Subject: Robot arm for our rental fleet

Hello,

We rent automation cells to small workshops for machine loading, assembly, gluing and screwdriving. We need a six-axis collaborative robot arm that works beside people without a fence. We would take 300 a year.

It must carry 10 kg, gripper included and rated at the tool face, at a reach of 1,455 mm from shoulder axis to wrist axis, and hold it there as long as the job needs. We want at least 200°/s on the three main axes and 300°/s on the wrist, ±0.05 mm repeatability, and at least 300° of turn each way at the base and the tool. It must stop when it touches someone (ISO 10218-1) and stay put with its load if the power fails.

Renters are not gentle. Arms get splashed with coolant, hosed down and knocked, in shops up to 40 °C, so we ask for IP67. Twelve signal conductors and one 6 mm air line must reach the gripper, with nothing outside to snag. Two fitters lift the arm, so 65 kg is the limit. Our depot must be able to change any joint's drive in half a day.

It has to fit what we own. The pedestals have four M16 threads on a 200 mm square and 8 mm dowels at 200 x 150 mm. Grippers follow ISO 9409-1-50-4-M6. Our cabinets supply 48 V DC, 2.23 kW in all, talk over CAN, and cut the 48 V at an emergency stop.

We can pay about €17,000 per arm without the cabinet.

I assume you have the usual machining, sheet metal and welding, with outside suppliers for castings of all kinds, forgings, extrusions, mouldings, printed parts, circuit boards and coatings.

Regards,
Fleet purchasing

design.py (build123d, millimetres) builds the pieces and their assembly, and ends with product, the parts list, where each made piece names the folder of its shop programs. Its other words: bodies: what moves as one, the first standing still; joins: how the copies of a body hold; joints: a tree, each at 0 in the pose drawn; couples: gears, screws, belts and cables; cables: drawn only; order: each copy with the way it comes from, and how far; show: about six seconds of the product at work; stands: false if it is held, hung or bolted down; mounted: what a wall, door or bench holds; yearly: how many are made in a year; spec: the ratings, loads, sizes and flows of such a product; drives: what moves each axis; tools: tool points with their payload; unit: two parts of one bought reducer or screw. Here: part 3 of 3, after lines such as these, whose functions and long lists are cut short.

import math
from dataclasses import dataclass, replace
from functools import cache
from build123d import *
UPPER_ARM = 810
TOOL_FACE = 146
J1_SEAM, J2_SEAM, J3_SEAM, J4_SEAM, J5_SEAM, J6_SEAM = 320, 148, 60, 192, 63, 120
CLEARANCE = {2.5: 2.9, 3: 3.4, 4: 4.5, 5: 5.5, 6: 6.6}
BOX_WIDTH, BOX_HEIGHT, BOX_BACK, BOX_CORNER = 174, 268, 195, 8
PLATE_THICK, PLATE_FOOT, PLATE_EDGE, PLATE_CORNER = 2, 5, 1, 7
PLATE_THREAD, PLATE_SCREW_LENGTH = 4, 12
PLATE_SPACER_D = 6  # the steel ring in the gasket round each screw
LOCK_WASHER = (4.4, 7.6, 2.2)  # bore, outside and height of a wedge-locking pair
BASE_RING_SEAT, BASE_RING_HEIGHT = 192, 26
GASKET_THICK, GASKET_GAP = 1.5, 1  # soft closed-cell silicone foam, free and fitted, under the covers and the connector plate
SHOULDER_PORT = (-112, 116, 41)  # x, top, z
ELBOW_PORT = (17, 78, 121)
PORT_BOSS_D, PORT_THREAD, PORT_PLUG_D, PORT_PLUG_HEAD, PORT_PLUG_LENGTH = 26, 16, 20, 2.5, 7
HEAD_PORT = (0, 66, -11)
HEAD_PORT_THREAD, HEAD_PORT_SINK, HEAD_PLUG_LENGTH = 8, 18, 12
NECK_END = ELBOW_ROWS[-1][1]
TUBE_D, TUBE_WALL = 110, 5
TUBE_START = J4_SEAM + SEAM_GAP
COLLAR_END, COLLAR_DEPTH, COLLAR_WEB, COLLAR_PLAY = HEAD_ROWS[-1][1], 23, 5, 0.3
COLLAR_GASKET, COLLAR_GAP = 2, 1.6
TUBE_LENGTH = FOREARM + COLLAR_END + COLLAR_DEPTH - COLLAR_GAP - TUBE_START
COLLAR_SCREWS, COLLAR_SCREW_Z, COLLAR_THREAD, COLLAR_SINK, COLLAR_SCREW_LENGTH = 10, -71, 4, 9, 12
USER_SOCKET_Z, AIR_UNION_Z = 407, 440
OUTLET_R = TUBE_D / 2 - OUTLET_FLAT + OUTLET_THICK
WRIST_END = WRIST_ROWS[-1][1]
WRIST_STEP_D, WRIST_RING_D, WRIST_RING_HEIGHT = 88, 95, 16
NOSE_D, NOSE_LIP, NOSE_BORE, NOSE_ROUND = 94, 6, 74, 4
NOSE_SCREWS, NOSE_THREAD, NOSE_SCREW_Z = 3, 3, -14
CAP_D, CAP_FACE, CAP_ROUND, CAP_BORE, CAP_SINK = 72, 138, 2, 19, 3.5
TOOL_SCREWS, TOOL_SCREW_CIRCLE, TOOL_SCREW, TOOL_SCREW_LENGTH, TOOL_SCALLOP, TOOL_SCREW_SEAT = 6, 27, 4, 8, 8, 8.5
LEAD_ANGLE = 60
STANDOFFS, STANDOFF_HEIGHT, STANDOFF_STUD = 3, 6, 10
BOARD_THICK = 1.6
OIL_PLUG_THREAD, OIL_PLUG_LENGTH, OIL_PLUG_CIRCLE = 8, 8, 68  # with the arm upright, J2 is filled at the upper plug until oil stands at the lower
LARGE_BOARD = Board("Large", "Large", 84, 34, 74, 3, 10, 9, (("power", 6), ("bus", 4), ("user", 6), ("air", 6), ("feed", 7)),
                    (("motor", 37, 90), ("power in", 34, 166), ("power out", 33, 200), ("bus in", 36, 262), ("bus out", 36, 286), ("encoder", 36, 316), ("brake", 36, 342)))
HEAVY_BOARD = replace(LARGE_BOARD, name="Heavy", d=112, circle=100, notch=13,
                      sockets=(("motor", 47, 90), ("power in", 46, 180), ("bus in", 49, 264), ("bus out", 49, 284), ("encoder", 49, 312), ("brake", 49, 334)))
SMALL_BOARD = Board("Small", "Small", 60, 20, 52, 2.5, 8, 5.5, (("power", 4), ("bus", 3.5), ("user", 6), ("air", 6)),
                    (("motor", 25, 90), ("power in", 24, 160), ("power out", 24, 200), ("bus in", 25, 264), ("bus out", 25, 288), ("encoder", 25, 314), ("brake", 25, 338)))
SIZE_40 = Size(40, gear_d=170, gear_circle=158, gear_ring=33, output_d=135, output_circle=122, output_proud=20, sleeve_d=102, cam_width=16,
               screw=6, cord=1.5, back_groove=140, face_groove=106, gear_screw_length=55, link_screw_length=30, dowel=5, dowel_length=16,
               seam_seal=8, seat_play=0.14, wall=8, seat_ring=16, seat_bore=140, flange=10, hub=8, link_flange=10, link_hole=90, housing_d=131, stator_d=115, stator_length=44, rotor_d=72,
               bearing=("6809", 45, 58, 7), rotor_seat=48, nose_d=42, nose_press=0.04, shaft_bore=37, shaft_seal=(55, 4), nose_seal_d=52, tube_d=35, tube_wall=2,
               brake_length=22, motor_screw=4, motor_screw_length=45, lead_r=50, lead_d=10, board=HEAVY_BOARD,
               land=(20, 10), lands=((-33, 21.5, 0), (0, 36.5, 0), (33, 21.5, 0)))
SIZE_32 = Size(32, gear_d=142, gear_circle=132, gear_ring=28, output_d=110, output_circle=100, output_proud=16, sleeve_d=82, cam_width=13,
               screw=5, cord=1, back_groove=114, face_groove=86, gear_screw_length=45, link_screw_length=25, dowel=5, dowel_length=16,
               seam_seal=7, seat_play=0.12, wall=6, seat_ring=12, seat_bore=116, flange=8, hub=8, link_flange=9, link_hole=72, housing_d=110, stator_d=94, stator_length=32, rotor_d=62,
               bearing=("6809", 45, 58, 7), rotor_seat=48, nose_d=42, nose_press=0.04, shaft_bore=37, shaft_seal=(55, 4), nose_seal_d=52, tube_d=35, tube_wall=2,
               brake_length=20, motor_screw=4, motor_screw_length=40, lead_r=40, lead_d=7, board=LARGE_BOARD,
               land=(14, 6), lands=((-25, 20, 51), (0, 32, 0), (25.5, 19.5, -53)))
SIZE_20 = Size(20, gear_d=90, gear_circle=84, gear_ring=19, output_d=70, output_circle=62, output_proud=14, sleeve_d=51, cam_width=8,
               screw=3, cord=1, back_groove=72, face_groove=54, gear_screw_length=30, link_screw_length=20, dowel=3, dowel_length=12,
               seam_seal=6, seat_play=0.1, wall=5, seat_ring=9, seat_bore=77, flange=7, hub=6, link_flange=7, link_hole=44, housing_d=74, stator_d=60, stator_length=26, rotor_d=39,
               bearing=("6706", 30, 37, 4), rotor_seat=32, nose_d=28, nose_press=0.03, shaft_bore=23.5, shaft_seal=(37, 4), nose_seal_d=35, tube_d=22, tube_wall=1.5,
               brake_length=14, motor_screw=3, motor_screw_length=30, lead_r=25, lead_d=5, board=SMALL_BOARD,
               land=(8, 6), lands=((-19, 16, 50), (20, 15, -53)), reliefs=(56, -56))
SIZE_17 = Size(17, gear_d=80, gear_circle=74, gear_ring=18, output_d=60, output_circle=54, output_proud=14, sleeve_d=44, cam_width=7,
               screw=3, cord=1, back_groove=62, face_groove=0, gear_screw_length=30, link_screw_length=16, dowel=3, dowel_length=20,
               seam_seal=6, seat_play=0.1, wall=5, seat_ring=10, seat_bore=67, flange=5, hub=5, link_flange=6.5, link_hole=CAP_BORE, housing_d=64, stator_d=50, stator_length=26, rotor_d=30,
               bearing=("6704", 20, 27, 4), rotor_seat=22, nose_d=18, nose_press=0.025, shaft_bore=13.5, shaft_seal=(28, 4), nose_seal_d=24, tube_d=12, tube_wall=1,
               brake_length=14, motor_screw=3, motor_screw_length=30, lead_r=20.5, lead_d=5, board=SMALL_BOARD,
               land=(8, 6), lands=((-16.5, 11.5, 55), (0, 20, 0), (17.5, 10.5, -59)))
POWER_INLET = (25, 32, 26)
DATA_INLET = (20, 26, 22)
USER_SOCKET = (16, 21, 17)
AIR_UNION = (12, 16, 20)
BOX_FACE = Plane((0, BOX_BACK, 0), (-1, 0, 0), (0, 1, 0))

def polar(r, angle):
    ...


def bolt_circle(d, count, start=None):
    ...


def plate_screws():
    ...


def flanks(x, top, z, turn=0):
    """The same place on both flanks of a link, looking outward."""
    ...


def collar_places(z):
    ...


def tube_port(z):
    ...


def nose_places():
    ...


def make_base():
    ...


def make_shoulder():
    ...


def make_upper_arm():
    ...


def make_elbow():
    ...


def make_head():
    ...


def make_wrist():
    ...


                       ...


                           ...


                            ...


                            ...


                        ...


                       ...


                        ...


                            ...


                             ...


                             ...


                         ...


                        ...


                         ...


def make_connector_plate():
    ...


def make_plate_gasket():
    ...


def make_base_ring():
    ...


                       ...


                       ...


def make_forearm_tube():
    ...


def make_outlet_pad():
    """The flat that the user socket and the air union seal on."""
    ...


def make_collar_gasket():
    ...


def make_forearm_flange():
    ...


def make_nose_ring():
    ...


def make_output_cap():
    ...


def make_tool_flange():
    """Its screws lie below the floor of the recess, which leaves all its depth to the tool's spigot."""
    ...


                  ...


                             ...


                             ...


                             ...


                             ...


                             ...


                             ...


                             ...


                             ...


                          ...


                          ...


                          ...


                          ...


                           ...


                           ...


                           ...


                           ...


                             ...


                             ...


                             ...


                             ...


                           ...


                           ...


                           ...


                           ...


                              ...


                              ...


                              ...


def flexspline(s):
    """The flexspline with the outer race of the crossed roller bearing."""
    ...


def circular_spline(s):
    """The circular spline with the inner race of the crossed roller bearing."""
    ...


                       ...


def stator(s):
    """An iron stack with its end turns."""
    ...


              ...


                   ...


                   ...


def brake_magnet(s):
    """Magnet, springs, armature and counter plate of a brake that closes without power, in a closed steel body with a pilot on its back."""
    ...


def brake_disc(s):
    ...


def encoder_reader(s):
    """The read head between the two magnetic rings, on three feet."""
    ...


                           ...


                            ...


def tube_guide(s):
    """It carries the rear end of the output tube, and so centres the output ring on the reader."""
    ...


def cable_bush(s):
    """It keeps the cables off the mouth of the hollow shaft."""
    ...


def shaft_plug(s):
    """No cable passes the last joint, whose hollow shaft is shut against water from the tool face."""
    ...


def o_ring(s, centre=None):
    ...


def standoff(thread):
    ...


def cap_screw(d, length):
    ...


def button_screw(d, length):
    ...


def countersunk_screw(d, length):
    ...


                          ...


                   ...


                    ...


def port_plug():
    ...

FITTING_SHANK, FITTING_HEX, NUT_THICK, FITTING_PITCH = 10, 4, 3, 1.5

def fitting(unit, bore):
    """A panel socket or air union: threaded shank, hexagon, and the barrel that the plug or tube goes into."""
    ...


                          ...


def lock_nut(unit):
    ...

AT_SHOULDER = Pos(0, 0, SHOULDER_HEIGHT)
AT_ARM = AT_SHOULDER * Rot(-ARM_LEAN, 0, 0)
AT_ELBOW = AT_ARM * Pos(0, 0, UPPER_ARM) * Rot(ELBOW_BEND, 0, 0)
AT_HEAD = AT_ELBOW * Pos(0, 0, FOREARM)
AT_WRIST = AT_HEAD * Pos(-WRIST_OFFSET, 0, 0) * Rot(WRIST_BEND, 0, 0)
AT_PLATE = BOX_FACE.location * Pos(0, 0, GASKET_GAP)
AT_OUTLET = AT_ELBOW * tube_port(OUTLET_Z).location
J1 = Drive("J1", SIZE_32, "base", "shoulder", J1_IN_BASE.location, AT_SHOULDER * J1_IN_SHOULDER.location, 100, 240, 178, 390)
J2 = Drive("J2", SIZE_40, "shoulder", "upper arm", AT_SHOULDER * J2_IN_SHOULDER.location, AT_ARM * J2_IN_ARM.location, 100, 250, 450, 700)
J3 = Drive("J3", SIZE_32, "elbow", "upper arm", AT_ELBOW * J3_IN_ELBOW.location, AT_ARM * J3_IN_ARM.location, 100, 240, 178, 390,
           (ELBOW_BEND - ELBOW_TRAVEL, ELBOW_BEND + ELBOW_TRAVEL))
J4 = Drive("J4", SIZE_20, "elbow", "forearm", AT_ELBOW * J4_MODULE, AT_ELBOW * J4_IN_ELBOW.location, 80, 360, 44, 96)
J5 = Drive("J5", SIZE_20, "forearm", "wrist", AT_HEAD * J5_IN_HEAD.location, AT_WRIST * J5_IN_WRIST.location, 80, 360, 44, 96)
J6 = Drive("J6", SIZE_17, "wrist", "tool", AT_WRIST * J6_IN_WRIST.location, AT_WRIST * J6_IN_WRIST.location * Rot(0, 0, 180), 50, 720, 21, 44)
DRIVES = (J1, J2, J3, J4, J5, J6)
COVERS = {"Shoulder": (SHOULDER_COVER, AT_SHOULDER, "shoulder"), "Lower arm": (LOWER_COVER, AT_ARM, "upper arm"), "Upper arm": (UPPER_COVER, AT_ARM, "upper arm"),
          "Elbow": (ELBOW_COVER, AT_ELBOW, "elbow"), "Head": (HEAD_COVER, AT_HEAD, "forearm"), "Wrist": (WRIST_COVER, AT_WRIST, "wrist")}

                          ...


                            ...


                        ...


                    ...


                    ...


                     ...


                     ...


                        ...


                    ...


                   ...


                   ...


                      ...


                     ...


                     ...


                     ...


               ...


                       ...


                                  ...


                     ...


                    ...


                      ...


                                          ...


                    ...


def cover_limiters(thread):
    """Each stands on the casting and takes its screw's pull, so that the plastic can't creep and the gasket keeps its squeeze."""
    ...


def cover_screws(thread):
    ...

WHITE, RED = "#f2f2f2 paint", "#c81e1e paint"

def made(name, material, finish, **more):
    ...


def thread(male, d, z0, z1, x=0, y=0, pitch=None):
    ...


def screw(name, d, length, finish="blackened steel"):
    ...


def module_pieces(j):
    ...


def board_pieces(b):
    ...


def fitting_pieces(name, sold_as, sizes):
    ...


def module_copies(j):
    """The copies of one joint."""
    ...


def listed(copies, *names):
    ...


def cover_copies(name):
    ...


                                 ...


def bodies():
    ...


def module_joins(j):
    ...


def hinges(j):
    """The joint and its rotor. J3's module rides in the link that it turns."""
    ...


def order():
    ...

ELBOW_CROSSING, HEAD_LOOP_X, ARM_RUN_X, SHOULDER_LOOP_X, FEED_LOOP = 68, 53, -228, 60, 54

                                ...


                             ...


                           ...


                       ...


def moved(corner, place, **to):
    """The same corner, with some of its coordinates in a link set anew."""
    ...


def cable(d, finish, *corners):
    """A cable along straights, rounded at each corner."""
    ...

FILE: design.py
def module_leads(j):
    """Motor, brake and encoder leads come up through the heat plate's slot and the notch in the board's rim."""
    s, top = j.size, j.size.board_face - BOARD_THICK
    at = lambda r, z, turn=0: spot(j.holder, j.fixed, *polar(r, LEAD_ANGLE + turn), z)
    notch, d = s.board.d / 2 - 1.5, s.lead_d - 2.5
    side, beside = math.degrees((d / 2 + 1) / notch), s.lead_r - s.lead_d / 2 - 1
    return [cable(d, "orange rubber", at(s.lead_r, s.stator_front - s.stator_length), at(s.lead_r, s.brake_back - 2), at(notch, s.board_face + 1),
                  at(notch, top - 4 * d), socket(j, "motor", 4 * d), socket(j, "motor")),
            cable(1.5, "black rubber", at(beside, s.brake_back, -side), at(beside, s.brake_back - 3, -side), at(notch, s.board_face + 2, -side), at(notch, top - 9, -side),
                  socket(j, "brake", 9), socket(j, "brake")),
            cable(1.2, "grey rubber", at(s.reader_d / 2, s.reader_back + 1, side), at(notch, s.reader_back + 1, side), at(notch, top - 11, side), socket(j, "encoder", 11), socket(j, "encoder"))]


def cables():
    def from_plate(k, to):
        start = spot("base", inlet(k), 0, 0, -FITTING_SHANK)
        return [start, spot("base", inlet(k), 0, 0, -BOX_BACK / 3), moved(to, Location(), z=start[1].Z), to]

    def up_the_shoulder(kind, to):
        first = ahead(J1, kind, 48)
        return [first, moved(first, AT_SHOULDER, x=SHOULDER_LOOP_X, z=-60), moved(to, AT_SHOULDER, x=SHOULDER_LOOP_X)]

    def round_to_the_plug(to):
        """J2's feed swings out to one side, for room to turn."""
        first = ahead(J1, "feed", 48)
        side = moved(first, AT_SHOULDER, y=-FEED_LOOP, z=-FEED_LOOP)
        return [first, side, moved(side, AT_SHOULDER, x=FEED_LOOP), moved(to, AT_SHOULDER, x=FEED_LOOP), to]

    def along_the_arm(kind, lift):
        low, high = moved(ahead(J2, kind, 0), AT_ARM, x=ARM_RUN_X), moved(ahead(J3, kind, 0), AT_ARM, x=ARM_RUN_X)
        return [low, moved(low, AT_ARM, x=ARM_RUN_X + 15, z=UPPER_ARM / 2), high, behind(J3, kind, lift)]

    def across_the_elbow(start, to):
        turn = moved(to, AT_ELBOW, z=ELBOW_CROSSING)
        return [moved(turn, AT_ELBOW, x=(AT_ELBOW.inverse() * Pos(start[1])).position.X), turn]

    def service(k, kind, z, finish):
        j1, j2, j4 = behind(J1, kind, 0), behind(J2, kind, 0), behind(J4, kind, 0)
        arm, out = along_the_arm(kind, 23), spot("forearm", AT_ELBOW, FITTING_SHANK - OUTLET_R, 0, z)
        return cable(large[kind], finish, *from_plate(k, j1)[:-1], *up_the_shoulder(kind, j2), *arm, *across_the_elbow(arm[-1], j4), ahead(J4, kind, 60), moved(out, AT_ELBOW, x=0), out)

    def to_the_wrist(kind, finish, lift):
        d, source, sink = dict(SMALL_BOARD.cables)[kind], f"{kind} out", f"{kind} in"
        tube = ahead(J4, kind, 60)
        entry = spot("forearm", AT_HEAD, TUBE_D / 3, 10 if kind == "power" else -10, COLLAR_END)
        return [cable(d, finish, socket(J3, source), socket(J3, source, 17), *across_the_elbow(socket(J3, source, 17), socket(J4, sink)), socket(J4, sink)),
                cable(d, finish, socket(J4, source), socket(J4, source, lift), behind(J4, kind, lift), tube, entry,
                      moved(socket(J5, sink), AT_HEAD, x=HEAD_LOOP_X), socket(J5, sink)),
                cable(d, finish, socket(J5, source), socket(J5, source, 17), behind(J5, kind, 17), ahead(J5, kind, 40), socket(J6, sink, 22), socket(J6, sink))]

    power, bus, large = "orange rubber", "green rubber", dict(LARGE_BOARD.cables)
    return [cable(large["feed"], power, *from_plate(0, socket(J1, "power in"))),
            cable(large["feed"], power, *from_plate(0, behind(J1, "feed", 0))[:-1], *round_to_the_plug(socket(J2, "power in"))),
            cable(large["power"], power, *from_plate(0, behind(J1, "power", 0))[:-1], *up_the_shoulder("power", behind(J2, "power", 0)), *along_the_arm("power", 22), socket(J3, "power in", 22), socket(J3, "power in")),
            cable(large["bus"], bus, *from_plate(1, socket(J1, "bus in"))),
            cable(large["bus"], bus, socket(J1, "bus out"), socket(J1, "bus out", 25), behind(J1, "bus", 25), *up_the_shoulder("bus", socket(J2, "bus in")), socket(J2, "bus in")),
            cable(large["bus"], bus, socket(J2, "bus out"), socket(J2, "bus out", 25), behind(J2, "bus", 25), *along_the_arm("bus", 16), socket(J3, "bus in", 16), socket(J3, "bus in")),
            *to_the_wrist("power", power, 14), *to_the_wrist("bus", bus, 12),
            service(2, "user", USER_SOCKET_Z, "black rubber"), service(3, "air", AIR_UNION_Z, "blue plastic"),
            *(lead for j in DRIVES for lead in module_leads(j))]


if __name__ == "__main__":
    assembly = Compound(children=[
        make_base(),  # Base-1
        AT_PLATE * make_connector_plate(),  # Connector plate-1
        BOX_FACE.location * Pos(0, 0, (GASKET_GAP - GASKET_THICK) / 2) * make_plate_gasket(),  # Plate gasket-1
        *[BOX_FACE.location * Pos(x, z) * plate_spacer() for x, z in plate_screws()],  # Plate spacer
        *[AT_PLATE * Pos(x, z, PLATE_THICK) * lock_washer() for x, z in plate_screws()],  # Plate lock washer
        *[AT_PLATE * Pos(x, z, PLATE_THICK + LOCK_WASHER[2]) * cap_screw(PLATE_THREAD, PLATE_SCREW_LENGTH) for x, z in plate_screws()],  # Plate screw
        inlet(0) * fitting(POWER_INLET, 20),  # Power inlet-1
        under_inlet(0) * sealing_washer(POWER_INLET),  # Power inlet washer-1
        inlet(0, 0) * lock_nut(POWER_INLET),  # Power inlet nut-1
        inlet(1) * fitting(DATA_INLET, 15),  # Data inlet-1
        under_inlet(1) * sealing_washer(DATA_INLET),  # Data inlet washer-1
        inlet(1, 0) * lock_nut(DATA_INLET),  # Data inlet nut-1
        *[place * fitting(USER_SOCKET, 12) for place in (inlet(2), AT_ELBOW * tube_port(USER_SOCKET_Z).location)],  # User socket
        under_inlet(2) * sealing_washer(USER_SOCKET),  # User socket washer-1
        inlet(2, 0) * lock_nut(USER_SOCKET),  # User socket nut-1
        *[place * fitting(AIR_UNION, 6) for place in (inlet(3), AT_ELBOW * tube_port(AIR_UNION_Z).location)],  # Air union
        under_inlet(3) * sealing_washer(AIR_UNION),  # Air union washer-1
        inlet(3, 0) * lock_nut(AIR_UNION),  # Air union nut-1
        Pos(0, 0, J1_SEAM - BASE_RING_HEIGHT) * make_base_ring(),  # Base ring-1
        AT_SHOULDER * make_shoulder(),  # Shoulder-1
        AT_ARM * make_upper_arm(),  # Upper arm-1
        AT_ELBOW * make_elbow(),  # Elbow-1
        *[at * place.location * port_plug() for at, where in ((AT_SHOULDER, SHOULDER_PORT), (AT_ELBOW, ELBOW_PORT)) for place in flanks(*where)],  # Port plug
        AT_ELBOW * Pos(0, 0, NECK_END) * make_elbow_ring(),  # Elbow ring-1
        J4.output * make_forearm_flange(),  # Forearm flange-1
        AT_ELBOW * make_forearm_tube(),  # Forearm tube-1
        AT_OUTLET * make_outlet_pad(),  # Outlet pad-1
        AT_ELBOW * Pos(0, 0, TUBE_START + TUBE_LENGTH + (COLLAR_GAP - COLLAR_GASKET) / 2) * make_collar_gasket(),  # Collar gasket-1
        AT_HEAD * make_head(),  # Head-1
        *[AT_HEAD * place.location * countersunk_screw(COLLAR_THREAD, COLLAR_SCREW_LENGTH) for place in collar_places(COLLAR_SCREW_Z)],  # Collar screw
        *[AT_HEAD * place.location * countersunk_screw(HEAD_PORT_THREAD, HEAD_PLUG_LENGTH) for place in flanks(*HEAD_PORT)],  # Head plug
        AT_WRIST * make_wrist(),  # Wrist-1
        AT_WRIST * Pos(0, 0, WRIST_END) * make_wrist_ring(),  # Wrist ring-1
        J6.fixed * make_nose_ring(),  # Nose ring-1
        *[J6.fixed * place.location * set_screw(NOSE_THREAD, (NOSE_D - WRIST_STEP_D) / 2) for place in nose_places()],  # Nose screw
        J6.output * make_output_cap(),  # Output cap-1
        AT_WRIST * Pos(0, 0, CAP_FACE) * make_tool_flange(),  # Tool flange-1
        *[AT_WRIST * Pos(x, y, TOOL_FACE - TOOL_SCREW_SEAT) * button_screw(TOOL_SCREW, TOOL_SCREW_LENGTH) for x, y in bolt_circle(TOOL_SCREW_CIRCLE, TOOL_SCREWS)],  # Tool screw
        on_seam("Shoulder", GASKET_GAP) * make_shoulder_cover(),  # Shoulder cover-1
        on_seam("Shoulder", (GASKET_GAP - GASKET_THICK) / 2) * make_shoulder_gasket(),  # Shoulder gasket-1
        on_seam("Lower arm", GASKET_GAP) * make_lower_arm_cover(),  # Lower arm cover-1
        on_seam("Lower arm", (GASKET_GAP - GASKET_THICK) / 2) * make_lower_arm_gasket(),  # Lower arm gasket-1
        on_seam("Upper arm", GASKET_GAP) * make_upper_arm_cover(),  # Upper arm cover-1
        on_seam("Upper arm", (GASKET_GAP - GASKET_THICK) / 2) * make_upper_arm_gasket(),  # Upper arm gasket-1
        on_seam("Elbow", GASKET_GAP) * make_elbow_cover(),  # Elbow cover-1
        on_seam("Elbow", (GASKET_GAP - GASKET_THICK) / 2) * make_elbow_gasket(),  # Elbow gasket-1
        on_seam("Head", GASKET_GAP) * make_head_cover(),  # Head cover-1
        on_seam("Head", (GASKET_GAP - GASKET_THICK) / 2) * make_head_gasket(),  # Head gasket-1
        on_seam("Wrist", GASKET_GAP) * make_wrist_cover(),  # Wrist cover-1
        on_seam("Wrist", (GASKET_GAP - GASKET_THICK) / 2) * make_wrist_gasket(),  # Wrist gasket-1
        *cover_limiters(4),  # Cover limiter M4
        *cover_limiters(3),  # Cover limiter M3
        *cover_screws(4),  # Cover screw M4
        *cover_screws(3),  # Cover screw M3
        *fixed(SIZE_40, make_motor_housing_40()),  # Motor housing 40
        *fixed(SIZE_40, make_bearing_plate_40()),  # Bearing plate 40
        *fixed(SIZE_40, make_rotor_shaft_40()),  # Rotor shaft 40
        *turning(SIZE_40, make_output_flange_40()),  # Output flange 40
        *turning(SIZE_40, make_output_tube_40()),  # Output tube 40
        *fixed(SIZE_40, flexspline(SIZE_40)),  # Flexspline 40
        *turning(SIZE_40, circular_spline(SIZE_40)),  # Circular spline 40
        *fixed(SIZE_40, wave_generator(SIZE_40)),  # Wave generator 40
        *fixed(SIZE_40, stator(SIZE_40)),  # Stator 40
        *fixed(SIZE_40, rotor(SIZE_40)),  # Rotor 40
        *fixed(SIZE_40, brake_magnet(SIZE_40)),  # Brake magnet 40
        *fixed(SIZE_40, brake_disc(SIZE_40)),  # Brake disc 40
        *fixed(SIZE_40, encoder_reader(SIZE_40)),  # Encoder reader 40
        *fixed(SIZE_40, motor_encoder_ring(SIZE_40)),  # Motor encoder ring 40
        *turning(SIZE_40, output_encoder_ring(SIZE_40)),  # Output encoder ring 40
        *bearings(SIZE_40, inner_ring(SIZE_40)),  # Bearing inner ring 40
        *bearings(SIZE_40, outer_ring(SIZE_40)),  # Bearing outer ring 40
        *wave_washers(SIZE_40),  # Wave washer 40
        *retaining_rings(SIZE_40),  # Retaining ring 40
        *shaft_seals(SIZE_40),  # Shaft seal 40
        *nose_seals(SIZE_40),  # Nose seal 40
        *seam_seals(SIZE_40),  # Seam seal 40
        *lead_sleeves(SIZE_40),  # Lead sleeve 40
        *turning(SIZE_40, cable_bush(SIZE_40)),  # Cable bush 40
        *fixed(SIZE_40, tube_guide(SIZE_40)),  # Tube guide 40
        *turning(SIZE_40, o_ring(SIZE_40)),  # O-ring 40
        *housing_rings(SIZE_40),  # Housing oil ring
        *flange_rings(SIZE_40),  # Flange oil ring
        *[J2.output * Pos(x, y, SIZE_40.flange_face) * set_screw(OIL_PLUG_THREAD, OIL_PLUG_LENGTH) for x, y in oil_spots(SIZE_40)],  # Oil plug
        *dowels(SIZE_40),  # Dowel 40
        *gear_screws(SIZE_40),  # Gear screw 40
        *link_screws(SIZE_40),  # Link screw 40
        *motor_screws(SIZE_40),  # Motor screw 40
        *fixed(SIZE_40, make_heat_plate_40()),  # Heat plate 40
        *thermal_pads(SIZE_40),  # Thermal pad 40
        *fixed(SIZE_32, make_motor_housing_32()),  # Motor housing 32
        *fixed(SIZE_32, make_bearing_plate_32()),  # Bearing plate 32
        *fixed(SIZE_32, make_rotor_shaft_32()),  # Rotor shaft 32
        *turning(SIZE_32, make_output_flange_32()),  # Output flange 32
        *turning(SIZE_32, make_output_tube_32()),  # Output tube 32
        *fixed(SIZE_32, flexspline(SIZE_32)),  # Flexspline 32
        *turning(SIZE_32, circular_spline(SIZE_32)),  # Circular spline 32
        *fixed(SIZE_32, wave_generator(SIZE_32)),  # Wave generator 32
        *fixed(SIZE_32, stator(SIZE_32)),  # Stator 32
        *fixed(SIZE_32, rotor(SIZE_32)),  # Rotor 32
        *fixed(SIZE_32, brake_magnet(SIZE_32)),  # Brake magnet 32
        *fixed(SIZE_32, brake_disc(SIZE_32)),  # Brake disc 32
        *fixed(SIZE_32, encoder_reader(SIZE_32)),  # Encoder reader 32
        *fixed(SIZE_32, motor_encoder_ring(SIZE_32)),  # Motor encoder ring 32
        *turning(SIZE_32, output_encoder_ring(SIZE_32)),  # Output encoder ring 32
        *bearings(SIZE_32, inner_ring(SIZE_32)),  # Bearing inner ring 32
        *bearings(SIZE_32, outer_ring(SIZE_32)),  # Bearing outer ring 32
        *wave_washers(SIZE_32),  # Wave washer 32
        *retaining_rings(SIZE_32),  # Retaining ring 32
        *shaft_seals(SIZE_32),  # Shaft seal 32
        *nose_seals(SIZE_32),  # Nose seal 32
        *seam_seals(SIZE_32),  # Seam seal 32
        *lead_sleeves(SIZE_32),  # Lead sleeve 32
        *turning(SIZE_32, cable_bush(SIZE_32)),  # Cable bush 32
        *fixed(SIZE_32, tube_guide(SIZE_32)),  # Tube guide 32
        *turning(SIZE_32, o_ring(SIZE_32)),  # O-ring 32
        *housing_rings(SIZE_32),  # Housing grease ring 32
        *flange_rings(SIZE_32),  # Flange grease ring 32
        *dowels(SIZE_32),  # Dowel 32
        *gear_screws(SIZE_32),  # Gear screw 32
        *link_screws(SIZE_32),  # Link screw 32
        *motor_screws(SIZE_32),  # Motor screw 32
        *fixed(SIZE_32, make_heat_plate_32()),  # Heat plate 32
        *thermal_pads(SIZE_32),  # Thermal pad 32
        *fixed(SIZE_20, make_motor_housing_20()),  # Motor housing 20
        *fixed(SIZE_20, make_bearing_plate_20()),  # Bearing plate 20
        *fixed(SIZE_20, make_rotor_shaft_20()),  # Rotor shaft 20
        *turning(SIZE_20, make_output_flange_20()),  # Output flange 20
        *turning(SIZE_20, make_output_tube_20()),  # Output tube 20
        *fixed(SIZE_20, flexspline(SIZE_20)),  # Flexspline 20
        *turning(SIZE_20, circular_spline(SIZE_20)),  # Circular spline 20
        *fixed(SIZE_20, wave_generator(SIZE_20)),  # Wave generator 20
        *fixed(SIZE_20, stator(SIZE_20)),  # Stator 20
        *fixed(SIZE_20, rotor(SIZE_20)),  # Rotor 20
        *fixed(SIZE_20, brake_magnet(SIZE_20)),  # Brake magnet 20
        *fixed(SIZE_20, brake_disc(SIZE_20)),  # Brake disc 20
        *fixed(SIZE_20, encoder_reader(SIZE_20)),  # Encoder reader 20
        *fixed(SIZE_20, motor_encoder_ring(SIZE_20)),  # Motor encoder ring 20
        *turning(SIZE_20, output_encoder_ring(SIZE_20)),  # Output encoder ring 20
        *bearings(SIZE_20, inner_ring(SIZE_20)),  # Bearing inner ring 20
        *bearings(SIZE_20, outer_ring(SIZE_20)),  # Bearing outer ring 20
        *wave_washers(SIZE_20),  # Wave washer 20
        *retaining_rings(SIZE_20),  # Retaining ring 20
        *shaft_seals(SIZE_20),  # Shaft seal 20
        *nose_seals(SIZE_20),  # Nose seal 20
        *seam_seals(SIZE_20),  # Seam seal 20
        *lead_sleeves(SIZE_20),  # Lead sleeve 20
        *turning(SIZE_20, cable_bush(SIZE_20)),  # Cable bush 20
        *fixed(SIZE_20, tube_guide(SIZE_20)),  # Tube guide 20
        *turning(SIZE_20, o_ring(SIZE_20)),  # O-ring 20
        *housing_rings(SIZE_20),  # Housing grease ring 20
        *flange_rings(SIZE_20),  # Flange grease ring 20
        *dowels(SIZE_20),  # Dowel 20
        *gear_screws(SIZE_20),  # Gear screw 20
        *link_screws(SIZE_20),  # Link screw 20
        *motor_screws(SIZE_20),  # Motor screw 20
        *fixed(SIZE_20, make_heat_plate_20()),  # Heat plate 20
        *thermal_pads(SIZE_20),  # Thermal pad 20
        *fixed(SIZE_17, make_motor_housing_17()),  # Motor housing 17
        *fixed(SIZE_17, make_bearing_plate_17()),  # Bearing plate 17
        *fixed(SIZE_17, make_rotor_shaft_17()),  # Rotor shaft 17
        *turning(SIZE_17, make_output_flange_17()),  # Output flange 17
        *turning(SIZE_17, make_output_tube_17()),  # Output tube 17
        *fixed(SIZE_17, flexspline(SIZE_17)),  # Flexspline 17
        *turning(SIZE_17, circular_spline(SIZE_17)),  # Circular spline 17
        *fixed(SIZE_17, wave_generator(SIZE_17)),  # Wave generator 17
        *fixed(SIZE_17, stator(SIZE_17)),  # Stator 17
        *fixed(SIZE_17, rotor(SIZE_17)),  # Rotor 17
        *fixed(SIZE_17, brake_magnet(SIZE_17)),  # Brake magnet 17
        *fixed(SIZE_17, brake_disc(SIZE_17)),  # Brake disc 17
        *fixed(SIZE_17, encoder_reader(SIZE_17)),  # Encoder reader 17
        *fixed(SIZE_17, motor_encoder_ring(SIZE_17)),  # Motor encoder ring 17
        *turning(SIZE_17, output_encoder_ring(SIZE_17)),  # Output encoder ring 17
        *bearings(SIZE_17, inner_ring(SIZE_17)),  # Bearing inner ring 17
        *bearings(SIZE_17, outer_ring(SIZE_17)),  # Bearing outer ring 17
        *wave_washers(SIZE_17),  # Wave washer 17
        *retaining_rings(SIZE_17),  # Retaining ring 17
        *shaft_seals(SIZE_17),  # Shaft seal 17
        *nose_seals(SIZE_17),  # Nose seal 17
        *seam_seals(SIZE_17),  # Seam seal 17
        *lead_sleeves(SIZE_17),  # Lead sleeve 17
        J6.output * shaft_plug(SIZE_17),  # Shaft plug-1
        *fixed(SIZE_17, tube_guide(SIZE_17)),  # Tube guide 17
        *turning(SIZE_17, o_ring(SIZE_17)),  # O-ring 17
        *housing_rings(SIZE_17),  # Housing grease ring 17
        *dowels(SIZE_17),  # Dowel 17
        *gear_screws(SIZE_17),  # Gear screw 17
        *link_screws(SIZE_17),  # Link screw 17
        *motor_screws(SIZE_17),  # Motor screw 17
        *fixed(SIZE_17, make_heat_plate_17()),  # Heat plate 17
        *thermal_pads(SIZE_17),  # Thermal pad 17
        *[board_place(j) * make_large_drive_board() for j in with_board(LARGE_BOARD)],  # Large drive board
        *grommets(LARGE_BOARD),  # Large grommet
        *on_posts(LARGE_BOARD, standoff(LARGE_BOARD.screw), 0),  # Large standoff
        *on_posts(LARGE_BOARD, cap_screw(LARGE_BOARD.screw, 6), STANDOFF_HEIGHT + BOARD_THICK),  # Large board screw
        *[board_place(j) * make_small_drive_board() for j in with_board(SMALL_BOARD)],  # Small drive board
        *grommets(SMALL_BOARD),  # Small grommet
        *on_posts(SMALL_BOARD, standoff(SMALL_BOARD.screw), 0),  # Small standoff
        *on_posts(SMALL_BOARD, cap_screw(SMALL_BOARD.screw, 6), STANDOFF_HEIGHT + BOARD_THICK),  # Small board screw
        board_place(J2) * make_heavy_drive_board(),  # Heavy drive board-1
    ])

product = {
    "name": "Six-axis collaborative robot arm, 10 kg, 1455 mm",
    "yearly": 300,
    "pieces": {
        # The castings are heat treated to T6 before they are machined.
        **{k: v for name in ("Base", "Shoulder", "Upper arm", "Elbow", "Head", "Wrist") for k, v in made(name, "aluminium A356", WHITE).items()},
        **{k: v for name in COVERS for k, v in (made(f"{name} cover", "PC-ABS V0", WHITE) | made(f"{name} gasket", "foam", "light grey rubber")).items()},
        **{k: v for name in ("Base ring", "Elbow ring", "Wrist ring") for k, v in made(name, "aluminium 6061-T6", RED).items()},
        **{k: v for name in ("Forearm tube", "Forearm flange", "Outlet pad", "Nose ring", "Output cap") for k, v in made(name, "aluminium 6061-T6", WHITE).items()},
        **made("Tool flange", "stainless steel 303", "stainless steel"), **made("Connector plate", "stainless steel 304", "stainless steel"),
        **made("Plate gasket", "foam", "light grey rubber"), **made("Collar gasket", "silicone", "light grey rubber"),
        **{k: v for j in DRIVES for k, v in module_pieces(j).items()}, **board_pieces(LARGE_BOARD), **board_pieces(SMALL_BOARD), **board_pieces(HEAVY_BOARD),
        # Screws go in with medium thread lock, which also seals the collar screws, the plugs and the forearm's fittings.
        # Cover screws have a dry nylon patch instead, since the liquid cracks PC-ABS.
        "Plate spacer": {"bought": f"spacer ring {CLEARANCE[PLATE_THREAD]} x {PLATE_SPACER_D} x {GASKET_GAP}", "material": "stainless steel 304", "finish": "stainless steel"},
        "Plate lock washer": {"bought": f"wedge-locking washer pair M{PLATE_THREAD}", "material": "stainless steel 316", "finish": "stainless steel"},
        **screw("Plate screw", PLATE_THREAD, PLATE_SCREW_LENGTH, "stainless steel"), **screw("Cover screw M4", 4, 12, "stainless steel"), **screw("Cover screw M3", 3, 10, "stainless steel"),
        **{f"Cover limiter M{d}": {"bought": f"compression limiter for M{d}, {limiter_d(d):g} x {d + GASKET_GAP:g}", "material": "stainless steel 304", "finish": "stainless steel"} for d in (4, 3)},
        "Tool screw": {"bought": f"ISO7380 M{TOOL_SCREW}x{TOOL_SCREW_LENGTH}", "finish": "stainless steel"},
        "Nose screw": {"bought": f"ISO4026 M{NOSE_THREAD}x{(NOSE_D - WRIST_STEP_D) // 2}", "finish": WHITE},
        "Collar screw": {"bought": f"ISO10642 M{COLLAR_THREAD}x{COLLAR_SCREW_LENGTH}", "finish": WHITE},
        "Head plug": {"bought": f"ISO10642 M{HEAD_PORT_THREAD}x{HEAD_PLUG_LENGTH}", "finish": "stainless steel"},
        "Port plug": {"bought": "slotted blanking plug M16x1.5", "material": "brass", "finish": "nickel", "threads": [thread(True, PORT_THREAD, 0, -PORT_PLUG_LENGTH)]},
        **fitting_pieces("Power inlet", "circular panel connector, 6 poles of 25 A and earth, IP67", POWER_INLET),

        **fitting_pieces("Data inlet", "circular panel connector, 8 poles, IP67", DATA_INLET),
        **fitting_pieces("User socket", "circular panel connector, 12 poles, IP67", USER_SOCKET),
        **fitting_pieces("Air union", "bulkhead push-in union for 6 mm tube", AIR_UNION)},
    "bodies": bodies(),
    "joins": [*(join for j in DRIVES for join in module_joins(j)), ["Base ring-1", "Base-1", "glue"], ["Elbow ring-1", "Elbow-1", "glue"], ["Wrist ring-1", "Wrist-1", "glue"],
              ["Forearm flange-1", "Forearm tube-1", "weld"], ["Outlet pad-1", "Forearm tube-1", "weld"],
              *([limiter, f"{name} cover-1", "press"] for name in COVERS for limiter in cover_copies(name)[2])],
    "joints": [hinge for j in DRIVES for hinge in hinges(j)],
    # With the flexspline held, the circular spline turns the same way as the wave generator, once in ratio + 1 turns.
    "couples": [{"follows": f"{j.name} rotor", "drive": j.name, "ratio": (j.ratio + 1) * (-1 if j is J3 else 1), "unit": True,
                 "between": listed(module_copies(j), "Wave generator", "Flexspline" if j is J3 else "Circular spline")} for j in DRIVES],
    "drives": [{"joint": j.name, "by": listed(module_copies(j), "Stator", "Rotor"), "rated": j.rated, "peak": j.peak, "speed": j.speed, "brake": True} for j in DRIVES],
    "tools": [{"on": "Tool flange-1", "at": point(AT_WRIST, z=TOOL_FACE), "payload_kg": 10}],
    "cables": cables(),
    # The harness is fed through each joint as it goes on, and is no step of its own
    "order": order(),
    "show": [{"move": {"J1": -60, "J2": -85, "J3": -15, "J4": 0, "J5": 55, "J6": 0}, "seconds": 1.5},
             {"move": {"J1": -60, "J2": -55, "J3": 10, "J4": 0, "J5": 0, "J6": 90}, "seconds": 0.8},
             {"move": {"J1": 70, "J2": -55, "J3": 15, "J4": 90, "J5": 60, "J6": -190}, "seconds": 1.6},
             {"move": {"J1": 70, "J2": -100, "J3": 40, "J4": 0, "J5": 15, "J6": 190}, "seconds": 1.1},
             {"move": {"J1": 0, "J2": 0, "J3": 0, "J4": 0, "J5": 0, "J6": 0}, "seconds": 1.5}],
    "stands": False,
    "mounted": ["Base-1"],
    "spec": {"grams": 59500, "volts": 48, "watts": 2230, "ip": 67, "mates": [["Tool flange-1", "PCD 50"], ["Base-1", "holes 200"]]},
}
